# Tilt-rotor delivery drone, 6 kg payload

**Who and why**
- An integrator is setting up one health service's routes between a depot hospital and outlying clinics. It needs an electric aircraft that lifts off vertically, swings its rotors forward and cruises on a wing.
- 60 aircraft a year.

**Performance**
- 6 kg over 30 km one way. The same aircraft carries 2 kg over 80 km with extra packs.
- Cruise at 20 m/s or more.
- Up to 90 s of hover a flight. Lift at least 1.3 times full take-off weight, even on nearly spent packs.

**Limits**
- Take-off mass under 25 kg, the limit of the operator's approval.
- Within 2.0 × 1.8 m on the pad, rotors turning.
- Taken apart with hand tools, propellers off, no item over 1,000 × 900 × 550 mm.

**Must fit**
- The clinics' hard box, 800 × 360 × 220 mm, hung level and at least 25 mm off the ground. Its contents may lie 50 mm off centre. We may specify fittings on its lid.
- The depot's charged packs: 22.2 V, 16 Ah, 195 × 77 × 65 mm, 1.8 kg.

**Use**
- The box is let go on command, and stays on if power fails.
- Staff hang the box on with the motors dead and the release working, and can see whether the drives are live.
- Two packs changed at the pad within 5 minutes.
- Mobile and satellite links; visible to other aircraft.

**Loads and environment**
- Gusts and turns to 2.5 g; landings to 2 g, one side first.
- −5 to 40 °C, light rain.

**Maker**
- A light-aircraft builder with composite, machine, sheet-metal, printing, forming, wood, wiring and paint shops, and suppliers of castings, mouldings, extrusions, gears and electronics.

# The design

## What the route asks of lift and energy

I budget 12 kg with two packs, so 18 kg or 177 N with the box. Four rotors then hover at 44 N each. A 15 inch propeller gives 72 N at 1.72 N m, and an estimated 65 N on spent packs: 260 N in all, or 1.47 times the weight.

Two packs hold 2 × 22.2 × 16 = 710 Wh. Ninety seconds of hover at 4 kW take 100 Wh. If I use 90 % of the packs and the drives turn 55 % of it into thrust work, 30 km leaves room for 36 N of drag, a lift-to-drag ratio of 5 with the box on. That is the number to test first.

## Four rotors round a long box

Three rotors would save one drive. With the same propellers they lift 195 N on spent packs, 1.1 times the weight, and the third would stand on the centre line, over the box or among the tail booms. Four stand 800 mm apart lengthwise and 710 across.

The front pair pulls in cruise. The rear pair hangs under its arms, tilts aft, stops, and lets its blades fold back in the airstream. Fixed rear rotors would save two tilt drives, but could leave stopped blades across the stream. At 9,800 rpm a 17 g blade pulls on its hinge with 0.017 × 0.09 × 1,026² = 1.6 kN, so it swings on a ground 5 mm shoulder screw held on both sides.

## A wing between the discs

The discs leave 800 − 381 = 419 mm for the wing at the arms. Its chord there is 383 mm. Its quarter point lies 94 mm ahead of the rotors' middle, where the weight must hang in hover, so the outer wings sweep back to bring the lift aft. The tail is an arch with flanks sloping 41°, on two 22 mm carbon booms. Two flaps give pitch and yaw, so it needs no separate fin.

An outer wing has 0.17 of the 0.71 m² of wing area. At 2.5 g it lifts 105 N, 0.24 m outboard of its joint: 25 N m. The 19.9 × 17 carbon joiner (362 mm³) sees 69 MPa. It slides into a 22 × 20 spar tube that crosses the whole body.

## Turning a nacelle through 90°

A rod and lever would lose 29 % of its force at both ends of a 90° swing, and would share the arm with the leads. I put a servo in each nacelle instead. Its 18-tooth pinion walks round a fixed 36-tooth wheel, so a 2 N m servo gives about 3.8 N m at stall; I rate the joint at 2.

Thrust passes through the pivot and asks for no torque. The weight of motor and propeller asks for about 0.3 N m, and for 0.75 at 2.5 g. The rest, at 115 mm, then holds 11 N of sideways force on the propeller; transition flights must confirm that this is enough.

Two 6 × 13 × 5 bearings stand 13 mm between centres. Peak motor torque loads each with 1.72 / 0.013 = 132 N, and thrust with 36 N. The gear lies outside them, so at the rated 2 N m its tooth force of 118 N puts 118 × 18.8 / 13 = 171 N more on the nearer one: about 300 N, against a static rating of roughly 400 N. At full stall the teeth would carry 3.8 / 0.018 = 211 N, or 155 MPa at the brass pinion's roots, and with full motor torque that bearing could pass its rating. Each servo is therefore set to push with 1.05 N m at most, which is 2 N m at the joint and 82 MPa at the roots. Bearing and pinion still need a life test. A pin in an arc of one cheek stops the tilt at −1° and 93°.

## Arms that carry thrust and leads

Each arm is two polycarbonate halves on a 3 mm plywood web, with a milled 7075 block at each tip. For each rotor, three phases and a servo lead run inside and wrap round the pivot's eye as on a drum. A tilt unwinds about 30 mm of each, which the deep keel under the wing stores as slack. Polycarbonate is there for heat: I expect the phases to warm by 50 K in a long hover, which on a 40 °C day is close to where ASA softens.

## Shells over plywood

An aircraft has 16 large skins, 960 a year. Hand-laid laminate would be lighter, but each skin would take a mould cycle and hours of handwork. ASA sheet, 1.2 mm thick and 0.8 on the tail, is formed over tools and routed, like the arms' polycarbonate. It asks for draft and open shapes, and it is not stiff, so a frame of laser-cut plywood holds its form: 34 pieces, with the shelves inside. Most find their places by tabs and slots, and need no large jig.

ASA moves about 1.1 mm against a 490 mm carbon spar cap over 25 K. The wing skins therefore lie on caps and ribs in 1.5 mm of elastic adhesive. Wing tips, coves, control surfaces and nacelle shells are sintered PA12: hollow, sculpted and few.

## Holding and dropping the box

The box hangs by one lug on a steel pin, midway between four rubber cones that steady it. The pin lies across the load, so the load cannot draw it, with or without power. A hook would need its own lock.

A servo draws the pin 10 mm through a 6.5 mm arm: 0.6 / 0.0065 = 92 N at the weakest point. With the load 65 mm off centre I estimate that 82 N is needed.

Without power only friction would keep the pin in place, so a sprung ball in the latch block drops into a groove in it. It holds with about 7 N, some 50 times the weight of pin and link. A spring that always pushed the pin shut would ask for a stronger servo. The ball takes most of its force at the start, where the servo has 185 N, and then drags with about 4 N: 86 N in all. The lid hangs 250 mm above the floor, which leaves 30 mm under the box before the skids flex.

## Skids

The skids are 4.76 mm 7075 plate, cut, folded and rolled, 548 mm apart. The tab's 32 mm inner radius stretches the plate by 7 %. Cross beams bear up into the side frames. A bracket ties each corner: if one corner took a whole 2 g landing, 353 N, its 40 × 15.9 bond would shear by 0.6 MPa. Carbon skids would weigh about half as much, but need moulds and layup.

## Power, and hands near the propellers

Packs plug into one distribution board. Each motor has a 120 A controller under the wing root, with fins in the open air. The arming switch cuts only the motors' supply; autopilot and release stay on. Each of its two poles holds half of the supply transistors on, so one open lead does not stop the motors in flight. One shorted lead would keep them live on the ground, so a 1 kΩ resistor at each contact lets the board tell a short from a closed contact, and turn that half off. A transistor that fails shorted can still keep motors live, so a ring lamp shows the true state. Motors, servos, autopilot, transponder and both modems are bought.

## Building and opening it

The frame is built on its tray with beams, latch and electronics, bonded into the belly and closed by the back. Arms follow, then tail and wings. Wings come off at one M4 screw each, and each boom at another; their leads part at plugs. Two M3 screws free the nose, and the front packs slide out once their plugs and straps are undone. Six open the top cover, where two more packs drop in behind the spar.

## Check against the brief

The model that follows still lacks the changes asked for below. The tilts' brakes, the supply transistors, the skids and the weight hold up its release; the tail holds up flights with four packs, or with 6 kg aft of the box's centre.

- **6 kg over 30 km, and 20 m/s:** to be tested; needs a lift-to-drag ratio of 5. A load 50 mm aft of centre moves the centre of gravity back by 6 × 50 / 18 = 17 mm, to 11 mm ahead of the neutral point, 3 % of the mean chord, so this flight needs the new tail too.
- **2 kg over 80 km:** missed until the tail is changed; it then needs 5.9, to be tested. With four packs the centre of gravity lies only 8 mm ahead of the neutral point, 2 % of the mean chord. That is too thin, and is the design's main weakness. The tail must grow or stand further aft; how far has to be worked out, with its added weight and drag.
- **Lift 1.3 times weight:** 1.47 on spent packs by calculation. In a balanced hover the front pair reaches its limit first, at 1.45 with the load centred and 1.40 with it 50 mm forward; to be tested.
- **90 s of hover:** to be tested; the motor leads should warm by 50 K at most.
- **Depot's packs:** met; two fit ahead of the spar and two behind it. A pair, 195 × 155 × 65, has 196 × 159 × 73 in front and 198 × 159 × 71 behind.
- **Under 25 kg:** met, 18 kg on budget. The pieces may add up to 2 kg more, mostly in metal skids and sheet skins; lift in a balanced hover would then be 1.31 with the load centred. That leaves about 0.1 kg for the brakes and the tail together before lift falls below 1.3. With the load 50 mm forward it would already be 1.26, a miss, so the pieces must be weighed, and skids and skins lightened if they are that heavy.
- **Pad, 2.0 × 1.8 m:** met, 1.78 × 1.53.
- **Transport:** met; the largest item is the body with its arms, about 875 × 785 × 455 against 1,000 × 900 × 550.
- **Box and 25 mm clearance:** the box fits, with 30 mm under it on unloaded skids. I expect the skids to give about 3 mm under 18 kg, and an off-centre load tilts the box on its rubber cones: 1 mm at a cone, 66 mm out, is 2.7 mm at the box's edge. That would leave about 24, so the skids must stand a few millimetres higher; level and the 25 mm are then to be tested with the load off centre.
- **Release:** to be tested; only 7 % of force in hand at rated torque. Without power the sprung ball and friction keep the pin in place, and that needs a vibration test too.
- **Dead motors, working release, visible state:** met with sound transistors, even if one switch lead is shorted; a shorted transistor can keep motors live, and the lamp shows it. That hazard stays open until the board gets a second row of transistors, in series with the first.
- **Pack change in 5 minutes:** to be tested.
- **Links and visibility:** equipment fitted; reception to be tested.
- **2.5 g and 2 g landings:** to be tested by proof load and drop.
- **Temperature and rain:** to be tested. The top cover and the nose have foam seals; the belly cover has none, and the nacelles only drain.
- **Also missed:** the tilts have no brake, so a dead servo frees its nacelle. Each tilt must get a brake that grips when its servo fails; its weight, and landing with one nacelle held, have to be worked out and tested. A nacelle held in cruise leaves only two rotors to balance a hover, 2 × 65 = 130 N on spent packs against 177 N with the box, so that landing has to be made at flying speed.

design.py (build123d, millimetres) builds the pieces and their assembly, and ends with product, the parts list, where each made piece names the folder of its shop programs. Its other words: bodies: what moves as one, the first standing still; joins: how the copies of a body hold; joints: a tree, each at 0 in the pose drawn; stops: copies that meet at the end of a range; loops: pins that close a linkage; couples: gears, screws, belts and cables; cables: drawn only; order: each copy with the way it comes from, and how far; show: about six seconds of the product at work; carries: the load of its use; yearly: how many are made in a year; spec: the ratings, loads, sizes and flows of such a product; drives: what moves each axis; tools: tool points with their payload; balances: it walks, flies, swims or balances. Part 1 of 5:

FILE: design.py
"""X runs forward from the middle of the four rotors, y to the left wing tip, z up from the floor."""

import cmath
import math
from bisect import bisect
from collections import namedtuple
from functools import cache
from itertools import pairwise

from build123d import *


# ---- Axes
ARM_Y, ROTOR_X = 355, 400
FRONT_PIVOT_Z, REAR_PIVOT_Z = 241, 425
TILT_RANGE, AILERON_RANGE, FLAP_RANGE, RELEASE_RANGE, FOLD_RANGE = 90, 20, 25, 105, 90
TILT_STOPS = (-1, 93)  # close behind hover, where the blades come nearest to the arms, and beyond cruise
FOLD_STOPS = (-5, 93)  # a rear blade's root meets the floor and the end of its slot

# Balance: the neutral point lies at x = -23, on a mean chord of 430. The centre of gravity lies at x = -1 with two packs,
# at 5 with 6 kg on the latch as well, and at -15 with four packs.

SKIN, TAIL_SKIN, ARM_WALL, SHELL_WALL, PRINT_WALL, PLY = 1.2, 0.8, 1.5, 1.3, 0.9, 3
TAB, TAB_PLAY = 12, 0.2  # plywood pieces find their places by tabs in mortises
BOND, RIM_BOND, SEAM = 0.15, 0.19, 0.4  # a glue line, that along a trimmed rim, and the gap round what comes off
BED = 1.5  # the elastic glue on which a wing's skins lie, and slide by 0.6 at their ends over 30 K
PAINT_T = 0.12  # primer and top coat, under heads and flanges
PITCHES = {2: 0.4, 2.5: 0.45, 3: 0.5, 4: 0.7, 5: 0.8}  # ISO metric coarse
CHORD_Z = 339
ROOT_Y, BAND_W, TIP_Y = 338, 34, 890
NOSE_SEAM_X = 212
# Aerofoil rows: y; x of the leading and the trailing edge; height of back and belly over the chord;
# x at which back and belly are fullest; share of the body's profile in the wing's.
BODY_ROWS = (
    (0, 390, -340, 106, -50, 112, -20, 1),
    (40, 376, -337, 102, -48, 110, -18, 1),
    (70, 345, -330, 95, -43, 107, -12, 0.9),
    (92, 305, -321, 86, -38, 103, 0, 0.7),
    (112, 252, -308, 73, -32, 96, 15, 0.5),
    (130, 211, -294, 60, -28, 88, 30, 0.3),
    (150, 195, -275, 49, -24, 80, 45, 0.15),
    (180, 187, -248, 42, -20, 75, 60, 0.05),
    (230, 186, -216, 40, -16, 74, 72, 0),
    (280, 188, -199, 40, -14, 74, 74, 0),
    (ROOT_Y, 190, -193, 40, -14, 74, 74, 0),
)
WING_ROWS = (
    (ROOT_Y + BAND_W, 190, -193, 40, -14, 74, 74, 0),
    (420, 173, -205, 38, -15, 58, 58, 0),
    (480, 131, -235, 35, -15, 22, 22, 0),
    (560, 64, -287, 31, -15, -41, -41, 0),
    (680, -36, -365, 25, -14, -135, -135, 0),
    (790, -128, -436, 20, -13, -220, -220, 0),
    (830, -176, -460, 18, -11, -261, -261, 0),
    (860, -255, -478, 13, -8, -322, -322, 0),
    (878, -365, -492, 7, -5, -403, -403, 0),
    (TIP_Y, -485, -505, 2, -2, -491, -491, 0),
)
WING_DIHEDRAL, UPTURN_Y, UPTURN = 2.3, 825, 30
TAIL_ROWS = (
    (0, -636, -937, 15, -15, -712, -712, 0),
    (40, -636, -937, 16, -16, -713, -713, 0),
    (82, -637, -937, 18, -18, -715, -715, 0),
    (128, -641, -936, 18, -18, -722, -722, 0),
    (176, -656, -933, 16, -16, -735, -735, 0),
    (216, -679, -930, 14, -14, -752, -752, 0),
    (243, -706, -927, 12, -12, -772, -772, 0),
    (263, -739, -925, 10, -10, -795, -795, 0),
    (279, -785, -926, 7, -7, -828, -828, 0),
    (288, -840, -929, 4, -4, -867, -867, 0),
    (292, -885, -931, 2, -2, -900, -900, 0),
)
TAIL_APEX_Z, TAIL_ARCH_R, TAIL_DROOP = 390, 123, 41
WING_CAP_Y, TAIL_CAP_Y = 812, 260  # the tips are sintered caps

# Arm rows: x; width; z of underside and top.
ARM_ROWS = (
    (-ROTOR_X, 20, 426, 452), (-370, 20, 417, 448), (-305, 20, 396, 432), (-255, 20, 378, 419), (-230, 21, 364, 413),
    (-192, 23, 332, 406), (-172, 25, 314, 403), (-148, 27, 305, 403), (-119, 28, 302, 404), (-90, 29, 300, 398),
    (-50, 29, 296, 381), (-15, 29, 293, 372), (26, 29, 289, 371), (55, 29, 278, 372), (84, 29, 267, 372),
    (113, 29, 264, 369), (159, 28, 262, 355), (188, 26, 259, 337), (211, 24, 255, 317), (231, 22, 251, 299),
    (250, 21, 247, 288), (290, 20, 238, 274), (368, 20, 221, 250), (ROTOR_X, 20, 214, 240),
)
ARM_FULLNESS, ARM_DRAFT = 3, 3
ARM_TIP_R, ARM_TIP_X = 21, 6  # each end clears its pivot
ARM_WINDOW = (102, 342, 64, 18)  # x, z, length and height of the window for the leads
COLLAR_BOND = (-55, 140)  # x between which a collar is bonded to its arm
ARM_VENTS, ARM_VENT_W = (((212, 314), -44, 34), ((55, 279), -23, 36)), 10  # middle, slope and length of the air inlet

# Nacelle rows, from the pivot along the motor's axis: z; width; x of back and chin.
NACELLE_ROWS = (
    (-27, 21, -6, 6), (-24, 32, -14, 15), (-19, 40, -20, 21), (-11, 45, -25, 26), (0, 47, -27, 29), (13, 48, -26, 31),
    (30, 48, -27, 35), (43, 48, -29, 36), (53, 47, -29, 34), (62, 45, -28, 30), (70, 42, -26, 26),
)
NACELLE_FULLNESS, NACELLE_TOP, CHIN_X = 3.2, 43, 19
SHELL_SCREWS, SHELL_BOSS = ((-17.5, 38.5), (17.5, 38.5), (8, -9.5)), 2
BLISTERS, BLISTER_R, BLISTER_Y = {1: (-6, 24), -1: (2, 22)}, 20, 26.5
CHIN_WAY, PHASE_CLAMP, PHASE_SQUEEZE = ((27.6, 18), (33.2, 48.5)), (25.6, 28, 32), 0.2  # the phases' run up the chin; x and both z of the rib that grips them

# ---- Tilt drive, about the pivot
MODULE, WHEEL_TEETH, PINION_TEETH, BACKLASH, GEAR_W = 1, 36, 18, 0.08, 4.4
PINION_ANGLE = 20
PINION_X = -MODULE * (WHEEL_TEETH + PINION_TEETH) / 2 * math.sin(math.radians(PINION_ANGLE))
PINION_Z = MODULE * (WHEEL_TEETH + PINION_TEETH) / 2 * math.cos(math.radians(PINION_ANGLE))
SPLINE_D, SPLINE_ROOT, SPLINE_TEETH = 5.9, 5.4, 25  # 25-tooth servo spline
BEARING_BORE, BEARING_D, BEARING_W, BEARING_RACE = 6, 13, 5, 8.2  # 686-2RS
BEARING_SEAT = BEARING_D - 0.01  # N7
EYE_R, EYE_W, EYE_LIP, EYE_BORE = 13.5, 20, 1, 11
WHEEL_SCREW_R, WHEEL_BORE, WHEEL_SPIGOT, WHEEL_TAP = 10, 10, 0.9, (7.5, 10)
SHANK_R, SHANK_ANGLE, SHANK_DROP, SHANK_L, SHANK_H, SHANK_FACE, SHANK_SCREWS = 14, 15, 14, 110, 13, 6, (36, 58, 80, 102)
SHANK_LAND, SHANK_LAND_AT, SHANK_LAND_Y = (78, 9), 69, 8.2  # the shank is bonded to the web, and this land on its other face to the arm's shell
CHEEK_Y, CHEEK_T, CHEEK_R, CHEEK_X, CHEEK_WAIST = 15, 3.04, 16, (-21, 23), -19.5
SHELL_SCREW_Y = CHEEK_Y + CHEEK_T + SHELL_BOSS
AXLE_D, AXLE_L, AXLE_TAP, SPACER_D, SPACER_BORE = 5.99, 35.9, (7.5, 10), 8, 6.1
BEARING_GAP = EYE_W - 2 * (EYE_LIP + BEARING_W)
MOUNT_X, MOUNT_T, MOUNT_LUG_T, MOUNT_LUG_W, MOUNT_SHOULDER, MOUNT_BORE = 21, 7, 5, 6.2, 5, 8
DOWEL_GRIP, DOWEL_PLAY = 0.02, 0.02  # reamed holes for m6 pins to ISO 8734
CHEEK_DOWEL, CHEEK_DOWEL_AT, CHEEK_DOWEL_IN = (2, 6), (12.5, 40.3), 3.2  # the cheeks' dowels set the gears' centre distance
DOWEL_SLOT = (3, CHEEK_DOWEL[0] + 0.05)  # length and width; the rear dowel places a cheek, and the front one in this slot only keeps it from turning
STOP_PIN, STOP_PIN_R, STOP_PIN_ANGLE, STOP_PIN_IN, STOP_SLOT = (3, 16), 10, 150, 8, 3.4
TILT_SERVO, TILT_SERVO_OFFSET, TILT_SERVO_TOP, TILT_SERVO_EARS, TILT_SERVO_PITCH = (35, 15, 28.5), 10, 9.3, 48, 42
TILT_SERVO_X = PINION_X + TILT_SERVO_OFFSET
PINION_Y = EYE_W / 2 + 0.2

# ---- Rotors, from the motor's foot
MOTOR_D, MOTOR_CAP_D, MOTOR_FOOT, MOTOR_CAP, MOTOR_L, MOTOR_TERMINAL_X = 46, 48, 10, 7, 61, 13
MOTOR_PCD = 25  # four M3 on a 25 circle
MOTOR_SEAT = NACELLE_TOP + MOTOR_L
PROP_SCREWS, YOKE_SCREWS, PROP_PILOT = 20, 12, 4  # two M3, 20 or 12 apart
PROP_HUB_D, PROP_HUB_H, PROP_PLANE = 28, 19, 11
# Blade rows: radius; chord; twist; thickness.
PROP_ROWS = ((9, 16, 50, 9), (28, 25, 41, 7), (45, 30, 35, 5), (70, 36, 26, 4), (95, 37, 21, 3.5), (130, 32, 17, 3), (165, 22, 15, 2), (190.5, 12, 17, 1.5))
BLADE_ROWS = ((28, 7.6, 45, 6), (37, 22, 42, 6), (50, 33, 37, 5), (70, 37, 28, 4), (95, 36, 22, 3.5), (130, 30, 17, 3), (165, 20, 15, 2), (190.5, 10, 17, 1.5))
YOKE, YOKE_SLOT, YOKE_FLOOR, YOKE_SLOT_X = (50, 16, 12), 8.2, 1.5, 12.5
BLADE_PIN_X, BLADE_PIN_Z, BLADE_ROOT_R, BLADE_ROOT_W = 19.5, 7, 5, 8
BLADE_PIN_D, BLADE_BOLT_THREAD = 5, 6.5  # a blade swings freely on a ground shoulder, which 1.6 kN bends to 260 MPa

SKID_Y, SKID_T, SKID_BOW_R, SKID_BOW_Z, SKID_FLAT = 274, 4.76, 310, 38, 5
SKID_TAB_R = 32  # 6.7 thicknesses: the fold stretches the plate by 7 %
SKID_TAB_Z, SKID_TAB_Y, SKID_SCREW_Y, SKID_SCREW_PITCH = 309, 90, 99, 26
RUNNER_H, RUNNER_TAIL, RUNNER_BEVEL, RUNNER_NOTCH = 22, -365, 22, (-32, 100, 13)
KNEE_Z = 70
LEGS = {"rear": ((-70, -38), (-154, -108)), "front": ((229, 256), (144, 190))}  # rear and front edge at the knee, and at the tab
BEAM_X = [sum(top) / 2 for _, top in LEGS.values()]

# ---- Booms and spars
BOOM_Y, BOOM_D, BOOM_BORE, SOCKET_D, SOCKET_HOLE = 96, 22, 20, 25.7, 26
BOOM_FRONT, BOOM_REAR = -342, -636
BOOM_IN_BODY, BOOM_IN_TAIL, SPIGOT_D, SPIGOT_BORE = 42, 90, 11.4, 9  # a spigot's bore passes a servo lead's plug
FERRULE_L, FERRULE_SPIGOT, FERRULE_BORE = 25, 25, 13
TAIL_PLUG, TAIL_PLUG_NOSE, TAIL_PLUG_FLANGE, BULKHEAD_T = (12.9, 9), (9, 7), (16, 1), 4  # the tail's plugs mate as the booms slide home
TAIL_SOCKET_END = -762
SOCKET_FLATS, BOOM_RIB_END = 24.7, -285  # a rib is bonded to each side of a body socket
# Blends between the boom sockets and the skins, in rows: x; half width; height over the skin. They are filled and sanded, not laminated
BODY_BLENDS = {-1: ((-304, 15, 0), (-287, 20, 5), (-260, 22, 5), (-240, 19, 2.7), (-222, 12, 1), (-205, 4, 0)),
               1: ((-304, 15, 0), (-292, 17, 2.2), (-278, 15, 1.6), (-264, 9, 0.5), (-252, 3, 0))}
TAIL_BLENDS = {-1: ((-796, 3, 0), (-780, 12, 2.9), (-762, 19, 6), (-735, 21, 5.6), (-700, 22, 5), (-665, 21, 5), (-643, 16, 0)),
               1: ((-678, 3, 0), (-664, 11, 0.6), (-652, 15, 1.1), (-642, 14, 0))}
SPAR, SPAR_D, SPAR_BORE = (42, 352), 22, 20
REAR_SPAR, REAR_SPAR_D, REAR_SPAR_BORE = (-110, 346), 10, 8
JOINER_Y = (222, 512)
LOCK_X, LOCK_OUT, LOCK_TAB = 74, 12, (16, 20, 9)
PLUG_AT, PLUG = (ARM_WINDOW[0], 346), (11, 7)

# ---- Frame
SIDE_FRAME_Y, MID_RIB_Y, WING_RIB_Y, OUTER_RIB_END, REAR_FRAME_X, TAIL_SPAR_X = 97.5, 215, (503, 690), -252, -196.5, -776
DRAINS, DRAIN_D = ((-130, 410), (-100, 640), (-215, 775)), 3.2
WING_WEB, SPAR_CAP = ((8, 376), (-232, 804)), (6, 2)
COMBS, COMB_STEPS = ((-37, 349), (160, 346)), (18, 12, 6)  # x and z of the strips whose shoulders space the body's ribs, and their heights
TRAY_Z, TRAY_X, TRAY_SCREW_Y, DECK_X, POST_L, POSTS = 321, (-170, 279), 84, (32, 185), 75, ((60, 83), (140, 83))
TRAY_TABS, TRAY_TAB_L, TRAY_RELIEF = (-70, 0, 100), 30, (70, 2)  # over the cross beams the tray's edge stands free of the side frames
DECK_Z = TRAY_Z + PLY + POST_L
BEAM_W, BEAM_NECK, BEAM_NECK_Y, BEAM_PAD_W, BEAM_PAD_Y = 14, (28, 6), (52, 58), 46, (89, 113)  # a beam's necks are wide and thin, to clear the belly
BEAM_SWELL = (34, 71, 80)  # a neck is wider round its hardpoint's hole: that width, and y between which it runs out
# An angle ties each pad to its side frame, so that a landing on one skid does not pull on the tray: its legs, wall and length
BRACKET, BRACKET_BOLTS, BRACKET_BOLT_Z, BRACKET_SCREW = (15.875, 3.175, 40), (-14, 0, 14), 10.5, (7, 107.5)
HARDPOINT_Y, HARDPOINT_D, HARDPOINT_L, HARDPOINT_STUD, BUFFER_H = 66, 12, 10, 5.8, 10
PACK, PACK_X, PACK_ROOM, STRAP_X, STRAP_W = (195, 77, 65), 75, 10, (196, 240), 16  # the room over a pack allows for 5 of tolerance and swelling
REAR_STRAP_X = (-90, -30)  # slots for the straps of a third and a fourth pack, behind the spar
PACK_STOP, PACK_PAD, PACK_PAD_X = (8, 110), (20, 100, 14), 92
SHELF_Z, SHELF, SHELF_TAB_Y = 336, (62, 150), 40

# ---- Covers: x of both ends, half width, corner radius, places of the screws
TOP_COVER = (-188, 200, 89, 14, ((179, 66), (42, 62), (-179, 75)))  # the rear packs drop in between the spar frame and the rear lugs
BELLY_COVER = (-185, 200, 80, 14, ((190, 66), (-168, 66)))
LEDGE, LEDGE_T, LEDGE_BOND, LUG, TOP_LUG_T = 6, 1.5, 0.06, (16, 10), 6.5  # a lug's width, and its reach past its screw
SEAL, SEAL_INSET, SEAL_GROOVE = (3, 5), 2.75, (3.5, 3.1)  # a foam strip under the top cover's rim
STIFFENER, STIFFENER_PLAY, STIFFENER_FLOOR = (3, 12), 1.5, ((-170, 390), (115, 419))  # the rib under the top cover; from each x on it keeps above that z
STIFFENER_AFT, STIFFENER_AFT_X = 18, (-165, 10)  # its depth along the rear packs, and from where to where
STIFFENER_BOW = (-133, 395)  # x at which it crosses the rear packs, and the z that it keeps above there
SEALING_WASHER = (3.2, 7, 1)  # under the top cover's screws
NOSE_GASKET, NOSE_GASKET_ROOM = 1.5, 1
TONGUE_Z, TONGUE = 417, (12, 7)
HOOK_Y, HOOK_Z, HOOK, HOOK_BARB, NOSE_LIFT = 35, 315, (8, 4), 2, 2.2  # the nose slides on low, and its screws draw the hooks up behind the frame

# ---- Control surfaces, along their hinges
AILERON_HINGE, FLAP_HINGE = ((-193, 540), (-385, 822)), ((-877, 80), (-878, 271))
HINGE_D, LINK_L, LINK_T, LINK_EYE, LINK_BORE, LINK_PLAY = 3, 60, 2.28, 3, 3.03, 0.2
HINGE_BORE, HINGE_BEARING, COVE_LAND = 3.1, 4, 20
SHORT_LEVER, LONG_LEVER, HORN_TANG, HORN_TOP = 8, 20, 22, 3.6
WING_SERVO, WING_SERVO_OFFSET, WING_SERVO_GAP, WING_SERVO_PITCH = (30, 35, 10), 8, 4, 38
BAY, BAY_WALL, LID_SEAT, LUG_T = (27, 77, -42, 7), 2.2, 7.3, 1.5
SERVO_LUGS = [(LINK_L - WING_SERVO_OFFSET + s * WING_SERVO_PITCH / 2, -WING_SERVO_GAP - WING_SERVO[1] / 2) for s in (-1, 1)]

# ---- Cargo release
LATCH_X = sum(BEAM_X) / 2  # midway between the hardpoints
# The cargo box, 800 x 360 x 220, hangs with its lid at z = 250: 7 lower than where the skids' legs close to its width, 26 under the pitot tube and
# 30 over the floor. Only a saddle on its lid, 160 wide, rises between the legs and beside the pitot tube, with the lug and a cup for each buffer.
LATCH_Z, LATCH_D, LATCH_TIP, LUG_SLOT = TRAY_Z - 18.5, 5.9, LATCH_X - 6.5, 5  # the pin lies 4 in the far cheek, and its stroke of 10 clears the slot by 1
# The servo's short arm starts 30 degrees from dead centre: it breaks the pin loose with 185 N, and pulls it with 92 N or more at its rated torque
RELEASE_X, RELEASE_LEVER, RELEASE_SHUT = LATCH_X + 44, 6.5, 60
RELEASE_AXIS_X, RELEASE_AXIS_Z = RELEASE_X + RELEASE_LEVER * math.sin(math.radians(RELEASE_SHUT)), LATCH_Z + RELEASE_LEVER * math.cos(math.radians(RELEASE_SHUT))
CRADLE_FOOT, CRADLE_WEB = (52, 26, 2), 3
LATCH_BLOCK, LATCH_SCREWS, LATCH_TAP, LUG_DEPTH = (-14, 24, 24, 25), ((-8, 7.5), (17, 7.5)), (8.5, 11), 14
PLUNGER_X, PLUNGER = 12, (4, 9)  # a sprung ball in the block drops into a groove in the shut pin: its place, and its thread and length

# ---- Electrics
BOARD_X, BOARD, BOARD_R, BOARD_NOSE, BOARD_LIFT = 141, (82, 146, 2), 3, (30, 55), 8  # its front corners are cut back, beside the nose's tongues
BOARD_BEAK = (67, 43)  # reaches to the front frame, with the front packs' sockets under it
BOARD_HOLES = ((-28, 66), (36, 47))
BOARD_Z = DECK_Z + PLY + BOARD_LIFT
WIRE_PAD_X, WIRE_PAD_Y, WIRE_PAD = ((139, 147), (157, 165)), 66, (6.5, 11)  # for the rear and the front speed controller
SERVO_PAD_X, SWITCH_PLUG_Y, FEED_PLUG_Y = (122, 128), (57, 66.5), 8
PACK_LEAD_D, POWER_D, PHASE_D, SERVO_FEED_D, SERVO_LEAD_D, SIGNAL_D = 6.5, 5.5, 4.5, 3.4, 3, 2.2  # 8, 10, 12 and 14 AWG, three cores of 22 AWG, and a lead of thin cores
PACK_SOCKET_Y = (26, 38)  # the front plugs stand out of the front frame, with 24 between them for a finger; the rear ones pass beside the autopilot
PLUG_GRIP, WIRE_D = 0.03, 1.3  # a plug in its socket, and one 22 AWG wire
PACK_PLUG, PACK_PLUG_L, PACK_SOCKET_L, PACK_PIN_REACH, PACK_PIN_PITCH, PACK_PIN_D = (28, 13), 26, 22, 25, 14, 4.5
# Two-pole plugs: length, width and depth of the nose, height of the grip, pitch of the poles. Two bevels key the minus end, and none enters another's socket.
TwoPole = namedtuple("TwoPole", "length width depth grip pitch")
ESC_PLUG, REGULATOR_PLUG, RAIL_PLUG = TwoPole(20, 9, 6, 9, 11), TwoPole(10, 7, 5, 6, 5), TwoPole(12, 5, 5, 6, 7)
# The speed controllers hang in a window under each wing root, with their fins in the open air
ESC, ESC_FLANGE, ESC_FIN, ESC_FINS, ESC_FIN_PITCH = (36, 68, 9), (40, 86, 2), (38, 1.5, 7), 13, 5.5
ESC_X, ESC_Y, ESC_Z, ESC_SCREW_Y = (123, 81), 268, 334, 39  # front and rear
ESC_SOCKET_Y, ESC_LANE_X, ESC_SIGNAL, ESC_PHASE_PITCH = 27, 13.5, (9, -17), 5
ESC_WALL, ESC_RIM = 1.5, 4
UNIT_Z, UNIT_PITCH = 356, 9
# Units on the side frames: size, number of sockets, x and side
UNITS = {"Transponder": ((40, 24, 8), 2, -2, 1), "Airspeed sensor": ((22, 18, 9), 1, 66, -1),
         "Mobile modem": ((46, 26, 12), 2, -52, 1), "Satellite modem": ((46, 26, 10), 2, -2, -1), "Control receiver": ((44, 24, 9), 1, -102, 1),
         "Transponder aerial": ((16, 56, 2.4), 0, -158, 1)}
REGULATOR, REGULATOR_X, REGULATOR_SOCKET_X = (46, 26, 12), 112, 13  # both stand the same way round: input in front, output behind
HUB, HUB_Z, HUB_PITCH = (16, 80, 30), 381, 7  # the servo hub, on the spar frame
PATCH, PATCH_AT = (25, 25, 7), (84, -72)  # the satellite modem's aerial looks up through the top cover
PILOT_X, PILOT, PILOT_PITCH = 56, (44, 42, 20), 6
ALTIMETER_X, ALTIMETER_Z, ALTIMETER = 10, 346, (34, 18, 24)  # on the left mid rib: it looks down between the cargo box, 360 wide, and the skid
PITOT, PITOT_MAST = (110, 282, 105), (22, 10)  # x of the mast, z and length of the tube
SWITCH_AT, SWITCH_D, AERIAL_X, AERIAL_D = (178, 124), 12, -161, 5


# ======== Plain shapes


def block(x0, x1, y0, y1, z0, z1):
    return Solid.make_box(abs(x1 - x0), abs(y1 - y0), abs(z1 - z0), Plane((min(x0, x1), min(y0, y1), min(z0, z1))))


def rod(start, way, d, length):
    return Solid.make_cylinder(d / 2, length, Plane(start, z_dir=way))


def side_plane(y):
    """x forward and z up, at y; what is extruded from it grows toward -y."""
    return Plane((0, y, 0), x_dir=(1, 0, 0), z_dir=(0, -1, 0))


def spaced(start, end, count):
    return [start + (end - start) * k / count for k in range(count + 1)]


def pairs(places):
    """Each place and its twin on the other side."""
    return [(x, side * y) for x, y in places for side in (1, -1)]


def turned(outline, axis=Axis.Z):
    """A solid of revolution from (radius, place along the axis) corners."""
    with BuildPart() as part:
        with BuildSketch(Plane(axis.position, x_dir=(across := Plane(axis.position, z_dir=axis.direction).x_dir), z_dir=across.cross(axis.direction))):
            Polygon(*outline, align=None)
        revolve(axis=axis)
    return part.part


def ring(bore, d, low, high):
    return turned([(bore / 2, low), (d / 2, low), (d / 2, high), (bore / 2, high)])


def other_side(part):
    with BuildPart() as twin:
        add(part)
        mirror(about=Plane.XZ, mode=Mode.REPLACE)
    return twin.part


# ======== Sculpted forms


@cache
def bending(rows):
    """Second derivatives of the fair curves (natural splines) through each column of the rows."""
    steps = [b[0] - a[0] for a, b in pairwise(rows)]
    columns = []
    for c in range(1, len(rows[0])):
        rates = [(b[c] - a[c]) / h for (a, b), h in zip(pairwise(rows), steps)]
        carry, value = [0.0], [0.0]
        for (g, h), (p, q) in zip(pairwise(steps), pairwise(rates)):
            pivot = 2 * (g + h) - g * carry[-1]
            value.append((6 * (q - p) - g * value[-1]) / pivot)
            carry.append(h / pivot)
        second = [0.0]
        for k, v in zip(carry[::-1], value[::-1]):
            second.append(v - k * second[-1])
        columns.append(second[::-1])
    return columns


@cache
def row_at(rows, station):
    """The sizes at a station between the rows."""
    k = min(max(bisect([r[0] for r in rows], station) - 1, 0), len(rows) - 2)
    step = rows[k + 1][0] - rows[k][0]
    b = (station - rows[k][0]) / step
    a = 1 - b
    return [a * low + b * high + ((a ** 3 - a) * m[k] + (b ** 3 - b) * m[k + 1]) * step ** 2 / 6
            for low, high, m in zip(rows[k][1:], rows[k + 1][1:], bending(rows))]


def both_sides(rows):
    return (*((-r[0], *r[1:]) for r in rows[:0:-1]), *rows)


def wing_chord(y):
    return CHORD_Z + (y - WING_ROWS[0][0]) * math.tan(math.radians(WING_DIHEDRAL)) + UPTURN * (max(y - UPTURN_Y, 0) / (TIP_Y - UPTURN_Y)) ** 2


def tail_chord(y):
    on_arch = min(abs(y), TAIL_ARCH_R * math.sin(math.radians(TAIL_DROOP)))
    return TAIL_APEX_Z - TAIL_ARCH_R + math.sqrt(TAIL_ARCH_R ** 2 - on_arch ** 2) - (abs(y) - on_arch) * math.tan(math.radians(TAIL_DROOP))


Foil = namedtuple("Foil", "rows chord bond skin bed")  # its rows, the height of its chord at y, the glue line in its trailing edge, its skins' thickness, and the elastic bed under them
Skin = namedtuple("Skin", "point side plane")  # point(station, u) in plane(station); side 1 if u runs anticlockwise
BODY = Foil(both_sides(BODY_ROWS), lambda y: CHORD_Z, RIM_BOND, SKIN, 0)
WING = Foil(WING_ROWS, wing_chord, BOND, SKIN, BED)
TAIL = Foil(both_sides(TAIL_ROWS), tail_chord, BOND, TAIL_SKIN, 0)


def foil_height(foil, x, y, side):
    """Height of an aerofoil's back (side 1) or belly (side -1). Its trailing edge is two skins and a glue line thick."""
    nose, tail, back, belly, back_x, belly_x, share = row_at(foil.rows, y)
    crest, crest_x = (back, back_x) if side > 0 else (belly, belly_x)
    if x < crest_x:
        edge = side * (foil.skin * (1 - 0.1 * share ** 2 * (side > 0)) + foil.bond / 2) * math.hypot(1, foil.chord(y + 0.5) - foil.chord(y - 0.5))
        t, reflex = (crest_x - x) / (crest_x - tail), 0.5 + share * (-0.5 if side > 0 else 0.9)
        return foil.chord(y) + crest + (edge - crest) * t * t * (1 + reflex * (1 - t))
    round_nose = math.sqrt(max(1 - ((x - crest_x) / (nose - crest_x)) ** 2, 0))
    point = (1 - share) * (1 - (back - belly) / 2 / abs(crest)) + share * (0.45 if side > 0 else 0.32)
    return foil.chord(y) + crest * round_nose * (1 - point + point * round_nose)


def foil_skin(foil, side):
    """One face of an aerofoil, from its leading edge (u = 0) to its trailing edge (u = 1)."""
    def point(y, u):
        nose, tail = row_at(foil.rows, y)[:2]
        x = nose + (tail - nose) * (1 - math.cos(u * math.pi / 2))
        return complex(x, foil_height(foil, x, y, side))

    return Skin(point, side, side_plane)


def oval_skin(rows, fullness, plane, draft=0.0):
    """One side of a body of oval rows (station, width, low, high), from low (u = 0) to high (u = 1)."""
    def point(station, u):
        width, low, high = row_at(rows, station)
        c, s = math.sin(u * math.pi), -math.cos(u * math.pi)
        r = (abs(c) ** fullness + abs(s) ** fullness) ** (-1 / fullness)
        across = width / 2 * r * c
        return complex(across, (low + high) / 2 + ((high - low) / 2 - across * math.tan(math.radians(draft))) * r * s)

    return Skin(point, 1, plane)


ARM = oval_skin(ARM_ROWS, ARM_FULLNESS, Plane.YZ.offset, ARM_DRAFT)
NACELLE = oval_skin(NACELLE_ROWS, NACELLE_FULLNESS, lambda z: Plane((0, 0, z), x_dir=(0, 1, 0), z_dir=(0, 0, -1)))


def sunk(skin, station, u, depth):
    """The point that lies a depth under a skin, in the plane of its station."""
    along = skin.point(station, u + 1e-4) - skin.point(station, u - 1e-4)
    inward = along / abs(along) * 1j * skin.side
    drift = ((skin.point(station + 0.2, u) - skin.point(station - 0.2, u)) / inward).real / 0.4
    return skin.point(station, u) + inward * depth * math.hypot(1, drift)


def skin_height(foil, x, y, side, depth=0.0):
    """Height of the face that lies a depth under an aerofoil's back or belly."""
    nose, tail = row_at(foil.rows, y)[:2]
    above = x
    for _ in range(5):
        found = sunk(foil_skin(foil, side), y, max(math.acos(min(1 - (nose - above) / (nose - tail), 1)) * 2 / math.pi, 0.001), depth)
        above += x - found.real
    return found.imag


def on_skin(foil, side, start, way, depth=0.0):
    """Where a line from inside an aerofoil meets its back or belly."""
    def over(t):
        p = start + way * t
        return p.Z - skin_height(foil, p.X, p.Y, side, depth)

    t = 0
    for _ in range(4):
        t -= over(t) / (over(t + 0.5) - over(t - 0.5))
    return start + way * t


def skin_plane(foil, x, y, side):
    """The plane that touches a skin, looking out."""
    lean_x, lean_y = (foil_height(foil, x + dx, y + dy, side) - foil_height(foil, x - dx, y - dy, side) for dx, dy in ((0.5, 0), (0, 0.5)))
    return Plane((x, y, foil_height(foil, x, y, side)), x_dir=(1, 0, lean_x), z_dir=Vector(-lean_x, -lean_y, 1) * side)


def net(skin, stations, depth, start, end):
    """Rows of points on a skin, or a depth under it."""
    planes = [skin.plane(station) for station in stations]
    return [[plane.from_local_coords((p.real, p.imag)) for p in (sunk(skin, station, u, depth) for u in spaced(start, end, 36))]
            for station, plane in zip(stations, planes)]


def lofted(*nets):
    """The solid between two nets of points."""
    a, b = (Face.make_surface_from_array_of_points(points, 0.025, min_deg=3, max_deg=3) for points in nets)
    return Solid(Shell([a, b, *(Face.make_surface_from_curves(p, q) for p, q in zip(a.edges(), b.edges()))])).fix()


def stations(start, end, step=7):
    return spaced(start, end, max(round(abs(end - start) / step), 24))


def layer(skin, first, last, top, bottom, start=0.001, end=1.0):
    """The sheet that lies between two depths under a skin."""
    return lofted(*(net(skin, stations(first, last), depth, start, end) for depth in (top, bottom)))


@cache
def core(foil, first, last, depth=0.0, start=0.001, end=1.0):
    """An aerofoil as a solid, or the room that lies a depth under its skins."""
    return lofted(*(net(foil_skin(foil, side), stations(first, last), depth, start, end) for side in (1, -1)))


def pod(skin, along, depth):
    """An oval body as a solid, a depth under its skin."""
    left = net(skin, along, depth, 0.02, 0.98)
    return lofted(left, [[Vector(p.X, -p.Y, p.Z) for p in row] for row in left])


def window(corners, radius=1.6, low=0, high=500):
    """An upright opening with the corners that a router leaves."""
    with BuildPart() as opening:
        with BuildSketch(Plane.XY.offset(low)) as plan:
            Polygon(*corners, align=None)
            fillet(plan.vertices(), radius)
        extrude(amount=high - low, dir=(0, 0, 1))
    return opening.part


def oblong(x0, x1, y0, y1):
    return [(x0, y0), (x1, y0), (x1, y1), (x0, y1)]


# ======== Skids

SKID_BEND_R = SKID_TAB_R + SKID_T / 2
SKID_BOW = (math.asin((SKID_TAB_Z - SKID_T / 2 - SKID_BEND_R - SKID_BOW_Z) / math.hypot(SKID_BOW_R - SKID_BEND_R, SKID_FLAT))
            - math.atan2(SKID_FLAT, SKID_BOW_R - SKID_BEND_R))
SKID_KNEE = math.asin((KNEE_Z - SKID_BOW_Z) / SKID_BOW_R)
SKID_TAB_START = SKID_Y - SKID_BOW_R + (SKID_BOW_R - SKID_BEND_R) * math.cos(SKID_BOW) - SKID_FLAT * math.sin(SKID_BOW)
SKID_SCREWS = [(x + s * SKID_SCREW_PITCH / 2, SKID_SCREW_Y) for x in BEAM_X for s in (-1, 1)]


def leg_edges(leg, turn):
    """x of a leg's rear and front edge, that far round the bow."""
    share = (math.sin(turn) - math.sin(SKID_KNEE)) / (math.sin(SKID_BOW) - math.sin(SKID_KNEE))
    return [low + (high - low) * share for low, high in zip(*LEGS[leg])]


def runner_outline():
    """The skid below its knees, from the side."""
    (rear_back, rear_front), (front_back, front_front) = LEGS["rear"][0], LEGS["front"][0]
    notch_x, notch_w, notch_h = RUNNER_NOTCH
    with BuildSketch() as outline:
        with BuildLine():
            Polyline((rear_back, KNEE_Z), (rear_back, KNEE_Z + 2), (rear_front, KNEE_Z + 2), (rear_front, KNEE_Z))
            Bezier((rear_front, KNEE_Z), (-28, 42), (-6, RUNNER_H), (42, RUNNER_H))
            Line((42, RUNNER_H), (204, RUNNER_H))
            Bezier((204, RUNNER_H), (234, RUNNER_H), (238, 44), (front_back, KNEE_Z))
            Polyline((front_back, KNEE_Z), (front_back, KNEE_Z + 2), (front_front, KNEE_Z + 2), (front_front, KNEE_Z))
            Bezier((front_front, KNEE_Z), (266, 32), (248, 0), (210, 0))
            Line((210, 0), (notch_x + notch_w / 2, 0))
            for way in (1, -1):
                Bezier((notch_x + way * (notch_w / 2), 0), (notch_x + way * 26, 0), (notch_x + way * 24, notch_h), (notch_x, notch_h))
            Polyline((notch_x - notch_w / 2, 0), (RUNNER_TAIL, 0), (RUNNER_TAIL + RUNNER_BEVEL, RUNNER_H), (-92, RUNNER_H))
            Bezier((-92, RUNNER_H), (-58, RUNNER_H), (-58, 38), (rear_back, KNEE_Z))
        make_face()
    return outline.sketch


@cache
def make_skid_left():
    bow = Axis((0, SKID_Y - SKID_BOW_R, SKID_BOW_Z), (1, 0, 0))
    tab_bend = Axis((0, SKID_TAB_START, SKID_TAB_Z - SKID_T - SKID_TAB_R), (1, 0, 0))

    def across(turn):
        outward = Vector(0, math.cos(turn), math.sin(turn))
        return Plane(bow.position + outward * SKID_BOW_R, x_dir=(1, 0, 0), z_dir=Vector(1, 0, 0).cross(outward))

    def strip(turn, back, front):
        return across(turn) * Face.make_rect(front - back, SKID_T).moved(Location(((back + front) / 2, 0)))

    with BuildPart() as skid:
        with BuildSketch(Plane.XY):
            with Locations((0, SKID_Y)):
                Rectangle(800, SKID_T)
        extrude(amount=SKID_BOW_Z)
        revolve(strip(0, -400, 400), bow, math.degrees(SKID_KNEE))
        extrude(Plane.XZ * runner_outline(), amount=-2 * SKID_Y, mode=Mode.INTERSECT)
        for leg in LEGS:
            turns = [SKID_KNEE + (SKID_BOW - SKID_KNEE) * k / 10 for k in range(11)]
            loft([strip(turn, *leg_edges(leg, turn)) for turn in turns])
            straight = Vector(0, -math.sin(SKID_BOW), math.cos(SKID_BOW))
            extrude(strip(SKID_BOW, *LEGS[leg][1]), amount=SKID_FLAT, dir=straight)
            top = strip(SKID_BOW, *LEGS[leg][1]).translate(straight * SKID_FLAT)
            revolve(top, tab_bend, 90 - math.degrees(SKID_BOW))
            extrude(top.rotate(tab_bend, 90 - math.degrees(SKID_BOW)), amount=SKID_TAB_START - SKID_TAB_Y, dir=(0, -1, 0))
        with Locations(Plane.XY.offset(SKID_TAB_Z)), Locations(*SKID_SCREWS):
            Hole(5.5 / 2, SKID_T)
    return skid.part


def make_skid_right():
    return other_side(make_skid_left())


# ======== Centre body

NOSE_X, NOSE_RING_X = NOSE_SEAM_X + SEAM / 2, NOSE_SEAM_X + NOSE_GASKET_ROOM
FRONT_FRAME_X = NOSE_SEAM_X - PLY / 2
PITOT_Y = -(SIDE_FRAME_Y + PLY / 2 + BOND + PITOT_MAST[1] / 2)
ALTIMETER_Y = MID_RIB_Y + PLY / 2 + BOND + ALTIMETER[1] / 2
BODY_SOCKET_END = REAR_FRAME_X - PLY / 2
LOCK_SEATS = {"body": skin_plane(BODY, LOCK_X, ROOT_Y - LOCK_OUT, -1), "wing": skin_plane(WING, LOCK_X, ROOT_Y + BAND_W + LOCK_OUT, -1)}


def cover_plan(cover, grow):
    """A cover's outline, grown all round, as an upright solid."""
    rear, front, half, radius, _ = cover
    return window(oblong(rear - grow, front + grow, -half - grow, half + grow), radius + grow)


def cover_seats(cover, side):
    return [skin_plane(BODY, x, y, side) for x, y in pairs(cover[4])]


def through(seat, d, depth=6):
    """A hole square to a skin."""
    return rod(seat.origin + seat.z_dir * 2, -seat.z_dir, d, depth + 2)


def socket_hole(side, start, end):
    """The hole that is drilled along x for a boom's socket, with its drill point."""
    point = SOCKET_HOLE / 2 / math.tan(math.radians(59))
    return turned([(0, 0), (SOCKET_HOLE / 2, 0), (SOCKET_HOLE / 2, abs(end - start)), (0, abs(end - start) + point)],
                  Axis((start, side * BOOM_Y, CHORD_Z), (end - start, 0, 0)))


def pad_windows():
    return [oblong(x - BEAM_PAD_W / 2 - SEAM, x + BEAM_PAD_W / 2 + SEAM, side * (BEAM_PAD_Y[0] - SEAM), side * (BEAM_PAD_Y[1] + SEAM))
            for x in BEAM_X for side in (1, -1)]


def round_about(x, y, size, grow):
    """Corners round a thing of some length and width that stands at x, y."""
    return oblong(x - size[0] / 2 - grow, x + size[0] / 2 + grow, y - size[1] / 2 - grow, y + size[1] / 2 + grow)


def controller_bay(side, grow=0.0):
    """The opening for a pair of speed controllers, grown all round, as an upright solid."""
    return window(round_about(sum(ESC_X) / 2, side * ESC_Y, (ESC_X[0] - ESC_X[1] + ESC_FLANGE[0], ESC_FLANGE[1]), 0.5 + grow), 3 + grow)


PITOT_WINDOW = round_about(PITOT[0], PITOT_Y, PITOT_MAST, BOND)
LUG_WINDOW = round_about(LATCH_X, 0, (10, 32), 0)
ALTIMETER_WINDOW = round_about(ALTIMETER_X, ALTIMETER_Y, ALTIMETER, BOND)
HARDPOINTS = pairs([(x, HARDPOINT_Y) for x in BEAM_X])


@cache
def body_skin(side):
    with BuildPart() as skin:
        add(layer(foil_skin(BODY, side), -ROOT_Y, ROOT_Y, 0, SKIN, 0.0003))
        add(block(NOSE_SEAM_X, 400, -200, 200, 0, 500), mode=Mode.SUBTRACT)
        add(block(100, 400, -400, 400, CHORD_Z - side, CHORD_Z + side * RIM_BOND / 2), mode=Mode.SUBTRACT)
        add(cover_plan(TOP_COVER if side > 0 else BELLY_COVER, SEAM), mode=Mode.SUBTRACT)
        add([socket_hole(s, BOOM_FRONT, BODY_SOCKET_END - 10) for s in (1, -1)], mode=Mode.SUBTRACT)
    return skin.part


def make_body_back():
    with BuildPart() as skin:
        add(body_skin(1))
        add(through(skin_plane(BODY, *SWITCH_AT, 1), SWITCH_D + 0.2), mode=Mode.SUBTRACT)
    return skin.part


def make_body_belly():
    with BuildPart() as skin:
        add(body_skin(-1))
        add([window(corners) for corners in (*pad_windows(), PITOT_WINDOW, ALTIMETER_WINDOW)], mode=Mode.SUBTRACT)
        add([controller_bay(side) for side in (1, -1)], mode=Mode.SUBTRACT)
        add([through(skin_plane(BODY, x, y, -1), 4.5) for x, y in pairs([tuple(LOCK_SEATS["body"].origin)[:2]])], mode=Mode.SUBTRACT)
    return skin.part


def nose_skin(side):
    with BuildPart() as skin:
        add(lofted(*(net(foil_skin(BODY, side), stations(-140, 140, 4), depth, 0.0003, 0.55) for depth in (0, SKIN))))
        add(block(NOSE_X, 400, -200, 200, CHORD_Z + side * RIM_BOND / 2, CHORD_Z + side * 150), mode=Mode.INTERSECT)
    return skin.part


def make_nose_back():
    return nose_skin(1)


def make_nose_belly():
    return nose_skin(-1)


def cover_layer(side, top, bottom):
    return layer(foil_skin(BODY, side), -100, 100, top, bottom, 0.2, 0.92)


def make_top_cover():
    with BuildPart() as cover:
        add(cover_layer(1, 0, SKIN))
        add(cover_plan(TOP_COVER, 0), mode=Mode.INTERSECT)
        add([through(seat, 3.4) for seat in cover_seats(TOP_COVER, 1)], mode=Mode.SUBTRACT)
        add(through(skin_plane(BODY, AERIAL_X, 0, 1), AERIAL_D + 0.2), mode=Mode.SUBTRACT)
    return cover.part


def make_belly_cover():
    with BuildPart() as cover:
        add(cover_layer(-1, 0, SKIN))
        add(cover_plan(BELLY_COVER, 0), mode=Mode.INTERSECT)
        add(window(LUG_WINDOW), mode=Mode.SUBTRACT)
        add([rod((x, y, 280), (0, 0, 1), HARDPOINT_D + 1, 40) for x, y in HARDPOINTS], mode=Mode.SUBTRACT)
        add([through(seat, 3.4) for seat in cover_seats(BELLY_COVER, -1)], mode=Mode.SUBTRACT)
    return cover.part


INSERT_SINK = SKIN + 0.2  # a cover's inserts lie just under its ledge

def cover_lugs(cover):
    """The plan of the lugs that reach from a ledge to the cover's screws."""
    half, screws = cover[2], cover[4]
    with BuildSketch(Plane.XY.offset(250)) as lugs:
        for (x, y), side in ((screw, side) for screw in screws for side in (1, -1)):
            inner, outer = y - LUG[1], half - LEDGE / 2
            with Locations((x, side * (inner + outer) / 2)):
                RectangleRounded(LUG[0], outer - inner, 3)
    return lugs.sketch


def cover_ledge(cover, side):
    """The frame that is bonded under an opening's edge."""
    rear, front, half, radius, _ = cover
    with BuildPart() as ledge:
        with BuildSketch(Plane.XY.offset(250)), Locations(((rear + front) / 2, 0)):
            RectangleRounded(front - rear + 2 * LEDGE, 2 * half + 2 * LEDGE, radius + LEDGE)
            RectangleRounded(front - rear - 2 * LEDGE, 2 * half - 2 * LEDGE, radius - LEDGE, mode=Mode.SUBTRACT)
        extrude(amount=220)
        extrude(cover_lugs(cover), amount=220)
        add(cover_layer(side, SKIN + LEDGE_BOND, SKIN + LEDGE_T), mode=Mode.INTERSECT)
    return ledge.part


def under_rim(width, top, bottom):
    """A band along the line of the top cover's seal, between two depths under the body's back."""
    with BuildPart() as band:
        add(cover_plan(TOP_COVER, width / 2 - SEAL_INSET))
        add(cover_plan(TOP_COVER, -width / 2 - SEAL_INSET), mode=Mode.SUBTRACT)
        add(cover_layer(1, top, bottom), mode=Mode.INTERSECT)
    return band.part


def make_cover_seal():
    """Drawn with its free height, into both cover and ledge. They take 38 % of it, and still 29 % where the rim lifts most in cruise."""
    return under_rim(SEAL[0], BOND, BOND + SEAL[1])


def make_top_ledge():
    seats = cover_seats(TOP_COVER, 1)
    with BuildPart() as lugs:
        extrude(cover_lugs(TOP_COVER), amount=220)
        add(cover_layer(1, SKIN + 0.8, SKIN + TOP_LUG_T), mode=Mode.INTERSECT)
    with BuildPart() as ledge:
        add([cover_ledge(TOP_COVER, 1), lugs.part])
        add(under_rim(SEAL_GROOVE[0] + 2.4, SKIN + 1, SKIN + SEAL_GROOVE[1] + 1.2))
        add(under_rim(SEAL_GROOVE[0], SKIN / 2, SKIN + SEAL_GROOVE[1]), mode=Mode.SUBTRACT)
        add([through(seat, 4, 9) for seat in seats[2:]], mode=Mode.SUBTRACT)
        for seat in seats[:2]:  # pillars that reach down to the nose's tongues
            add(rod(seat.offset(-SKIN - 0.6).origin, -seat.z_dir, 9, 24) - block(100, 250, -99, 99, 380, TONGUE_Z + 0.1))
            add(through(seat, 3.4, 30), mode=Mode.SUBTRACT)
    return ledge.part


def make_cover_stiffener():
    """A rib that is bonded under the top cover, just inside the ledge and round its lugs, and across between the middle screws and over the rear packs.

    Its sides are deeper along those packs, and run out ahead of the rear lugs.
    The seal's push and the suction of cruise together lift the rim by 0.45 at most.
    """
    rear, front, half, _, screws = TOP_COVER
    (front_x, front_y), (middle_x, middle_y), _ = screws
    (width, depth), (end_x, step_x), (bow_x, bow_z) = STIFFENER, STIFFENER_AFT_X, STIFFENER_BOW
    rim, aside, inboard = LEDGE + STIFFENER_PLAY, LUG[0] / 2 + STIFFENER_PLAY, LUG[1] + STIFFENER_PLAY
    inside = half - rim - width
    edge = [(front - rim, front_y - inboard), (front_x - aside, front_y - inboard), (front_x - aside, half - rim),
            (middle_x + aside, half - rim), (middle_x + aside, middle_y - inboard), (middle_x - aside, middle_y - inboard), (middle_x - aside, half - rim),
            (bow_x, half - rim)]
    shallow = cover_layer(1, SKIN + depth, SKIN + STIFFENER_AFT + 1) & block(step_x, front, -half, half, 300, 500)
    with BuildPart() as stiffener:
        with BuildSketch(Plane.XY.offset(250)) as plan:
            Polygon(*edge, *((x, -y) for x, y in edge[::-1]), align=None)
            offset(amount=-width, kind=Kind.INTERSECTION, mode=Mode.SUBTRACT)
            with Locations((middle_x, 0)):
                Rectangle(width, 2 * (middle_y - inboard) - width)
            fillet(plan.vertices(), 2)
            with Locations(*pairs([((end_x + step_x) / 2, inside + width / 2)])):
                Rectangle(step_x - end_x, width)
        extrude(amount=220)
        add(cover_layer(1, SKIN + LEDGE_BOND, SKIN + STIFFENER_AFT), mode=Mode.INTERSECT)
        add(shallow, mode=Mode.SUBTRACT)
        add([block(x, front, -half, half, 300, z) for x, z in STIFFENER_FLOOR], mode=Mode.SUBTRACT)
        add(block(rear, step_x, -inside, inside, 300, bow_z), mode=Mode.SUBTRACT)
    return stiffener.part


def make_belly_ledge():
    with BuildPart() as ledge:
        add(cover_ledge(BELLY_COVER, -1))
        for seat in cover_seats(BELLY_COVER, -1):
            add(rod(seat.offset(-SKIN - 0.6).origin, -seat.z_dir, 9, 4.6))
            add(through(seat, 4, 9), mode=Mode.SUBTRACT)
    return ledge.part


def make_controller_frame_left():
    """Bonded over a window in the belly; two speed controllers go in from below, and their flanges shut it."""
    screws = [(x, ESC_Y + way * ESC_SCREW_Y) for x in ESC_X for way in (1, -1)]
    belly, first, last = foil_skin(BODY, -1), ESC_Y - ESC_FLANGE[1] / 2 - 10, ESC_Y + ESC_FLANGE[1] / 2 + 10
    with BuildPart() as rim:
        add(controller_bay(1, ESC_WALL + ESC_RIM))
        add(layer(belly, first, last, SKIN + BOND, SKIN + ESC_WALL, 0.2, 0.7), mode=Mode.INTERSECT)
    with BuildPart() as frame:
        add(controller_bay(1, ESC_WALL))
        add(block(0, 200, first, last, 300, ESC_Z + 2), mode=Mode.INTERSECT)
        add(core(BODY, first, last, SKIN + 0.6, 0.2, 0.7), mode=Mode.INTERSECT)
        add(rim.part)
        add(controller_bay(1) & block(0, 200, first, last, 300, ESC_Z), mode=Mode.SUBTRACT)
        with Locations(Plane.XY.offset(ESC_Z)), Locations(*screws):
            Cylinder(4, 6, align=(Align.CENTER, Align.CENTER, Align.MIN))
            Cylinder(4 / 2, 5, align=(Align.CENTER, Align.CENTER, Align.MIN), mode=Mode.SUBTRACT)
        add([window(round_about(x, ESC_Y, ESC, 0.4), 2) for x in ESC_X], mode=Mode.SUBTRACT)
    return frame.part


def make_controller_frame_right():
    return other_side(make_controller_frame_left())


def tongue_seats():
    """Where the top cover's front screws enter the nose's tongues."""
    return [seat.offset((TONGUE_Z - 0.8 - seat.origin.Z) / seat.z_dir.Z) for seat in cover_seats(TOP_COVER, 1)[:2]]


def nose_ring_outline():
    with BuildSketch() as outline:
        add(web_outline(BODY, (NOSE_RING_X + 1, -115), (NOSE_RING_X + 1, 115), 2).moved(Location((-115, 0))))
        add(pack_window(NOSE_LIFT), mode=Mode.SUBTRACT)
    return outline.sketch


def make_nose_gasket():
    """Lies flat, with its free thickness; it sticks to the nose's ring, and the front frame takes a third of it."""
    notches = [*((seat.origin.Y, TONGUE_Z, TONGUE[0], 2 * TONGUE[1]) for seat in tongue_seats()), *((side * HOOK_Y, HOOK_Z + 1, HOOK[0], 2 * HOOK[1] + 2) for side in (1, -1))]
    return plate(nose_ring_outline(), squares=[mortise(*notch) for notch in notches], thickness=NOSE_GASKET)


def make_nose_ring():
    with BuildPart() as ring:
        with BuildSketch(Plane.YZ.offset(NOSE_RING_X)):
            add(nose_ring_outline())
        extrude(amount=2)
        for seat in tongue_seats():
            x, y, _ = seat.origin
            with BuildSketch(Plane.XY.offset(TONGUE_Z)):
                with Locations((x - 5, y)):
                    tongue = Rectangle(NOSE_RING_X + 1.5 - x + 5, TONGUE[0], align=(Align.MIN, Align.CENTER))
                chamfer(tongue.vertices().group_by(Axis.X)[0], 2)
            extrude(amount=-TONGUE[1])
            add(through(seat, 4, 12), mode=Mode.SUBTRACT)
        catch, low, high = NOSE_SEAM_X - PLY - 0.2, HOOK_Z - HOOK[1], HOOK_Z + HOOK_BARB
        for side in (1, -1):
            with BuildSketch(side_plane(side * HOOK_Y)):
                Polygon((NOSE_RING_X + 1, low), (NOSE_RING_X + 1, HOOK_Z), (catch + 0.1, HOOK_Z), (catch - 0.3, high), (catch - 2, high), (catch - 4, HOOK_Z), (catch - 4, low + 1), (catch - 3, low), align=None)
            extrude(amount=HOOK[0] / 2, both=True)
    return ring.part


# ======== Ribs and frames: each lies flat, with its length along x and the aircraft's z along y


def web_edge(foil, start, end, side, thickness):
    """Points (along, z) of the upper or lower edge of an upright plate between two places, a glue line inside the skin."""
    a, b = Vector(start), Vector(end)
    aside = (b - a).normalized().cross(Vector(0, 0, thickness / 2))
    shares = [(1 - math.cos(t)) / 4 + t / math.pi / 2 for t in spaced(0, math.pi, 28)]
    return [((b - a).length * t, side * min(side * skin_height(foil, p.X, p.Y, side, foil.skin + foil.bed + BOND) for p in (a + (b - a) * t + aside, a + (b - a) * t - aside)))
            for t in shares]


def between_edges(*edges):
    with BuildSketch() as outline:
        with BuildLine():
            upper, lower = (Spline(points) for points in edges)
            Line(upper @ 0, lower @ 0)
            Line(upper @ 1, lower @ 1)
        make_face()
    return outline.sketch


def web_outline(foil, start, end, thickness=PLY):
    return between_edges(*(web_edge(foil, start, end, side, thickness) for side in (1, -1)))


def rib_ends(foil, y, rear=None, front=None):
    nose, tail = row_at(foil.rows, y)[:2]
    return rear or round(tail + 40), front or round(nose - 9)


def rib_outline(foil, y, rear=None, front=None):
    """A rib's outline, in the aircraft's x and z."""
    rear, front = rib_ends(foil, y, rear, front)
    return web_outline(foil, (rear, y), (front, y)).moved(Location((rear, 0)))


def frame_outline(foil, x, half):
    """A cross frame's outline, in the aircraft's y and z."""
    return web_outline(foil, (x, -half), (x, half)).moved(Location((-half, 0)))


def mortise(x, y, length, height):
    return x, y, length + TAB_PLAY, height + TAB_PLAY


def plate(outline, rounds=(), slots=(), squares=(), tabs=(), thickness=PLY):
    """A flat piece with round holes (x, y, d), slots with round ends, square cuts and tabs (x, y, length, height)."""
    with BuildPart() as flat:
        with BuildSketch():
            add(outline)
            for x, y, length, height in tabs:
                with Locations((x, y)):
                    Rectangle(length, height)
            for x, y, d in rounds:
                with Locations((x, y)):
                    Circle(d / 2, mode=Mode.SUBTRACT)
            for x, y, length, height in slots:
                with Locations((x, y)):
                    RectangleRounded(length, height, min(min(length, height) / 2 - 0.5, 10), mode=Mode.SUBTRACT)
            for x, y, length, height in squares:
                with Locations((x, y)):
                    Rectangle(length, height, mode=Mode.SUBTRACT)
        extrude(amount=thickness / 2, both=True)
    return flat.part


def pack_window(room=0.0):
    with BuildSketch() as opening:
        with Locations((0, TRAY_Z - BOND - room)):
            Rectangle(2 * PACK[1] + 8, PLY + PACK[2] + PACK_ROOM + 2 * room, align=(Align.CENTER, Align.MIN))
            Rectangle(2 * (PACK_SOCKET_Y[0] + 2) + PACK_PLUG[0], BOARD_Z + 2 - TRAY_Z + 2 * room, align=(Align.CENTER, Align.MIN))  # for the packs' plugs
    return opening.sketch


SPAR_HOLES = [(*SPAR, SPAR_D + 0.2), (*REAR_SPAR, REAR_SPAR_D + 0.2)]
JOINER_HOLES = [(*SPAR, SPAR_BORE + 0.1), (*REAR_SPAR, REAR_SPAR_BORE + 0.1)]
LOCK_Z = max(seat.origin.Z for seat in LOCK_SEATS.values()) + SKIN + 0.2
LOCK_WINDOW = (LOCK_X, LOCK_Z + LOCK_TAB[2] / 2 - 2, LOCK_TAB[0] + 1, LOCK_TAB[2] + 5)
POWER_WAY, SIGNAL_WAY, HOSE_WAY, RELEASE_WAY = (149, 402, 44, 14), (38, 403, 40, 10), (90, 335, 30, 10), (59, -66)
ROOT_RIB_Y, WING_ROOT_Y = ROOT_Y - PLY / 2, ROOT_Y + BAND_W + BOND
SPAR_FRAME_X = SPAR[0] - SPAR_D / 2 - PLY / 2 - 0.05
BRACKET_HOLES = [(x + along, TRAY_Z + BRACKET_BOLT_Z) for x in BEAM_X for along in BRACKET_BOLTS]
FRONT_TAB_Z, REAR_TAB_Z, SPAR_FRAME_TAB, SPAR_FRAME_TAB_Y = 356, 362, (331, 8), 30


def comb_mortises(step):
    return [mortise(x, z, PLY, COMB_STEPS[step]) for x, z in COMBS]


def make_side_frame():
    """Tray, spar frame and combs are tabbed into it. The cross beams' pads bear in its notches, and their brackets are bolted above them."""
    outline = rib_outline(BODY, SIDE_FRAME_Y, REAR_FRAME_X + PLY / 2, FRONT_FRAME_X - PLY / 2)
    notches = [*((x, TRAY_Z - 15, BEAM_PAD_W + 2 * BOND, 30) for x in BEAM_X), (REAR_FRAME_X, CHORD_Z, 44, 16)]
    mortises = [*(mortise(x, TRAY_Z + PLY / 2, TRAY_TAB_L, PLY) for x in TRAY_TABS), mortise(SPAR_FRAME_X, SPAR_FRAME_TAB[0], PLY, SPAR_FRAME_TAB[1]), *comb_mortises(2)]
    return plate(outline, [*SPAR_HOLES, *((x, z, 3.2) for x, z in BRACKET_HOLES)], [POWER_WAY, SIGNAL_WAY, HOSE_WAY, (176, 374, 40, 24)], [*notches, *mortises],
                 [(FRONT_FRAME_X - 1, FRONT_TAB_Z, PLY + 2, TAB), (REAR_FRAME_X + 1, REAR_TAB_Z, PLY + 2, TAB)])


def make_mid_rib():
    return plate(rib_outline(BODY, MID_RIB_Y), SPAR_HOLES, [(sum(ESC_X) / 2, 353, 80, 26), (0, 359, 44, 16), (-70, 348, 48, 26)], comb_mortises(1))


def make_root_rib():
    return plate(rib_outline(BODY, ROOT_RIB_Y), SPAR_HOLES, [(-4, 351, 48, 30), (-70, 348, 48, 20), (ARM_WINDOW[0], 349, ARM_WINDOW[2] + 4, 14)], [LOCK_WINDOW, *comb_mortises(2)])


def make_rib_comb():
    """Along the span, which is its x. Mid rib and root rib slide on to its shoulders."""
    high, middle, low = COMB_STEPS
    ends = [SIDE_FRAME_Y - PLY / 2, SIDE_FRAME_Y + PLY / 2, MID_RIB_Y - PLY / 2, ROOT_RIB_Y - PLY / 2, ROOT_Y - BOND]
    edge = [(y, height / 2) for run, height in zip(pairwise(ends), (low, high, middle, low)) for y in run]
    with BuildSketch() as outline:
        Polygon(*[(y, -z) for y, z in edge], *edge[::-1], align=None)
    return plate(outline.sketch)


BOOM_RIB_Y = [BOOM_Y + way * (SOCKET_FLATS / 2 + BOND + PLY / 2) for way in (-1, 1)]


def boom_rib(y):
    return plate(rib_outline(BODY, y, BOOM_RIB_END, REAR_FRAME_X - PLY / 2), tabs=[(REAR_FRAME_X - 1, CHORD_Z, PLY + 2, TAB)])


def make_inner_boom_rib():
    return boom_rib(BOOM_RIB_Y[0])


def make_outer_boom_rib():
    return boom_rib(BOOM_RIB_Y[1])
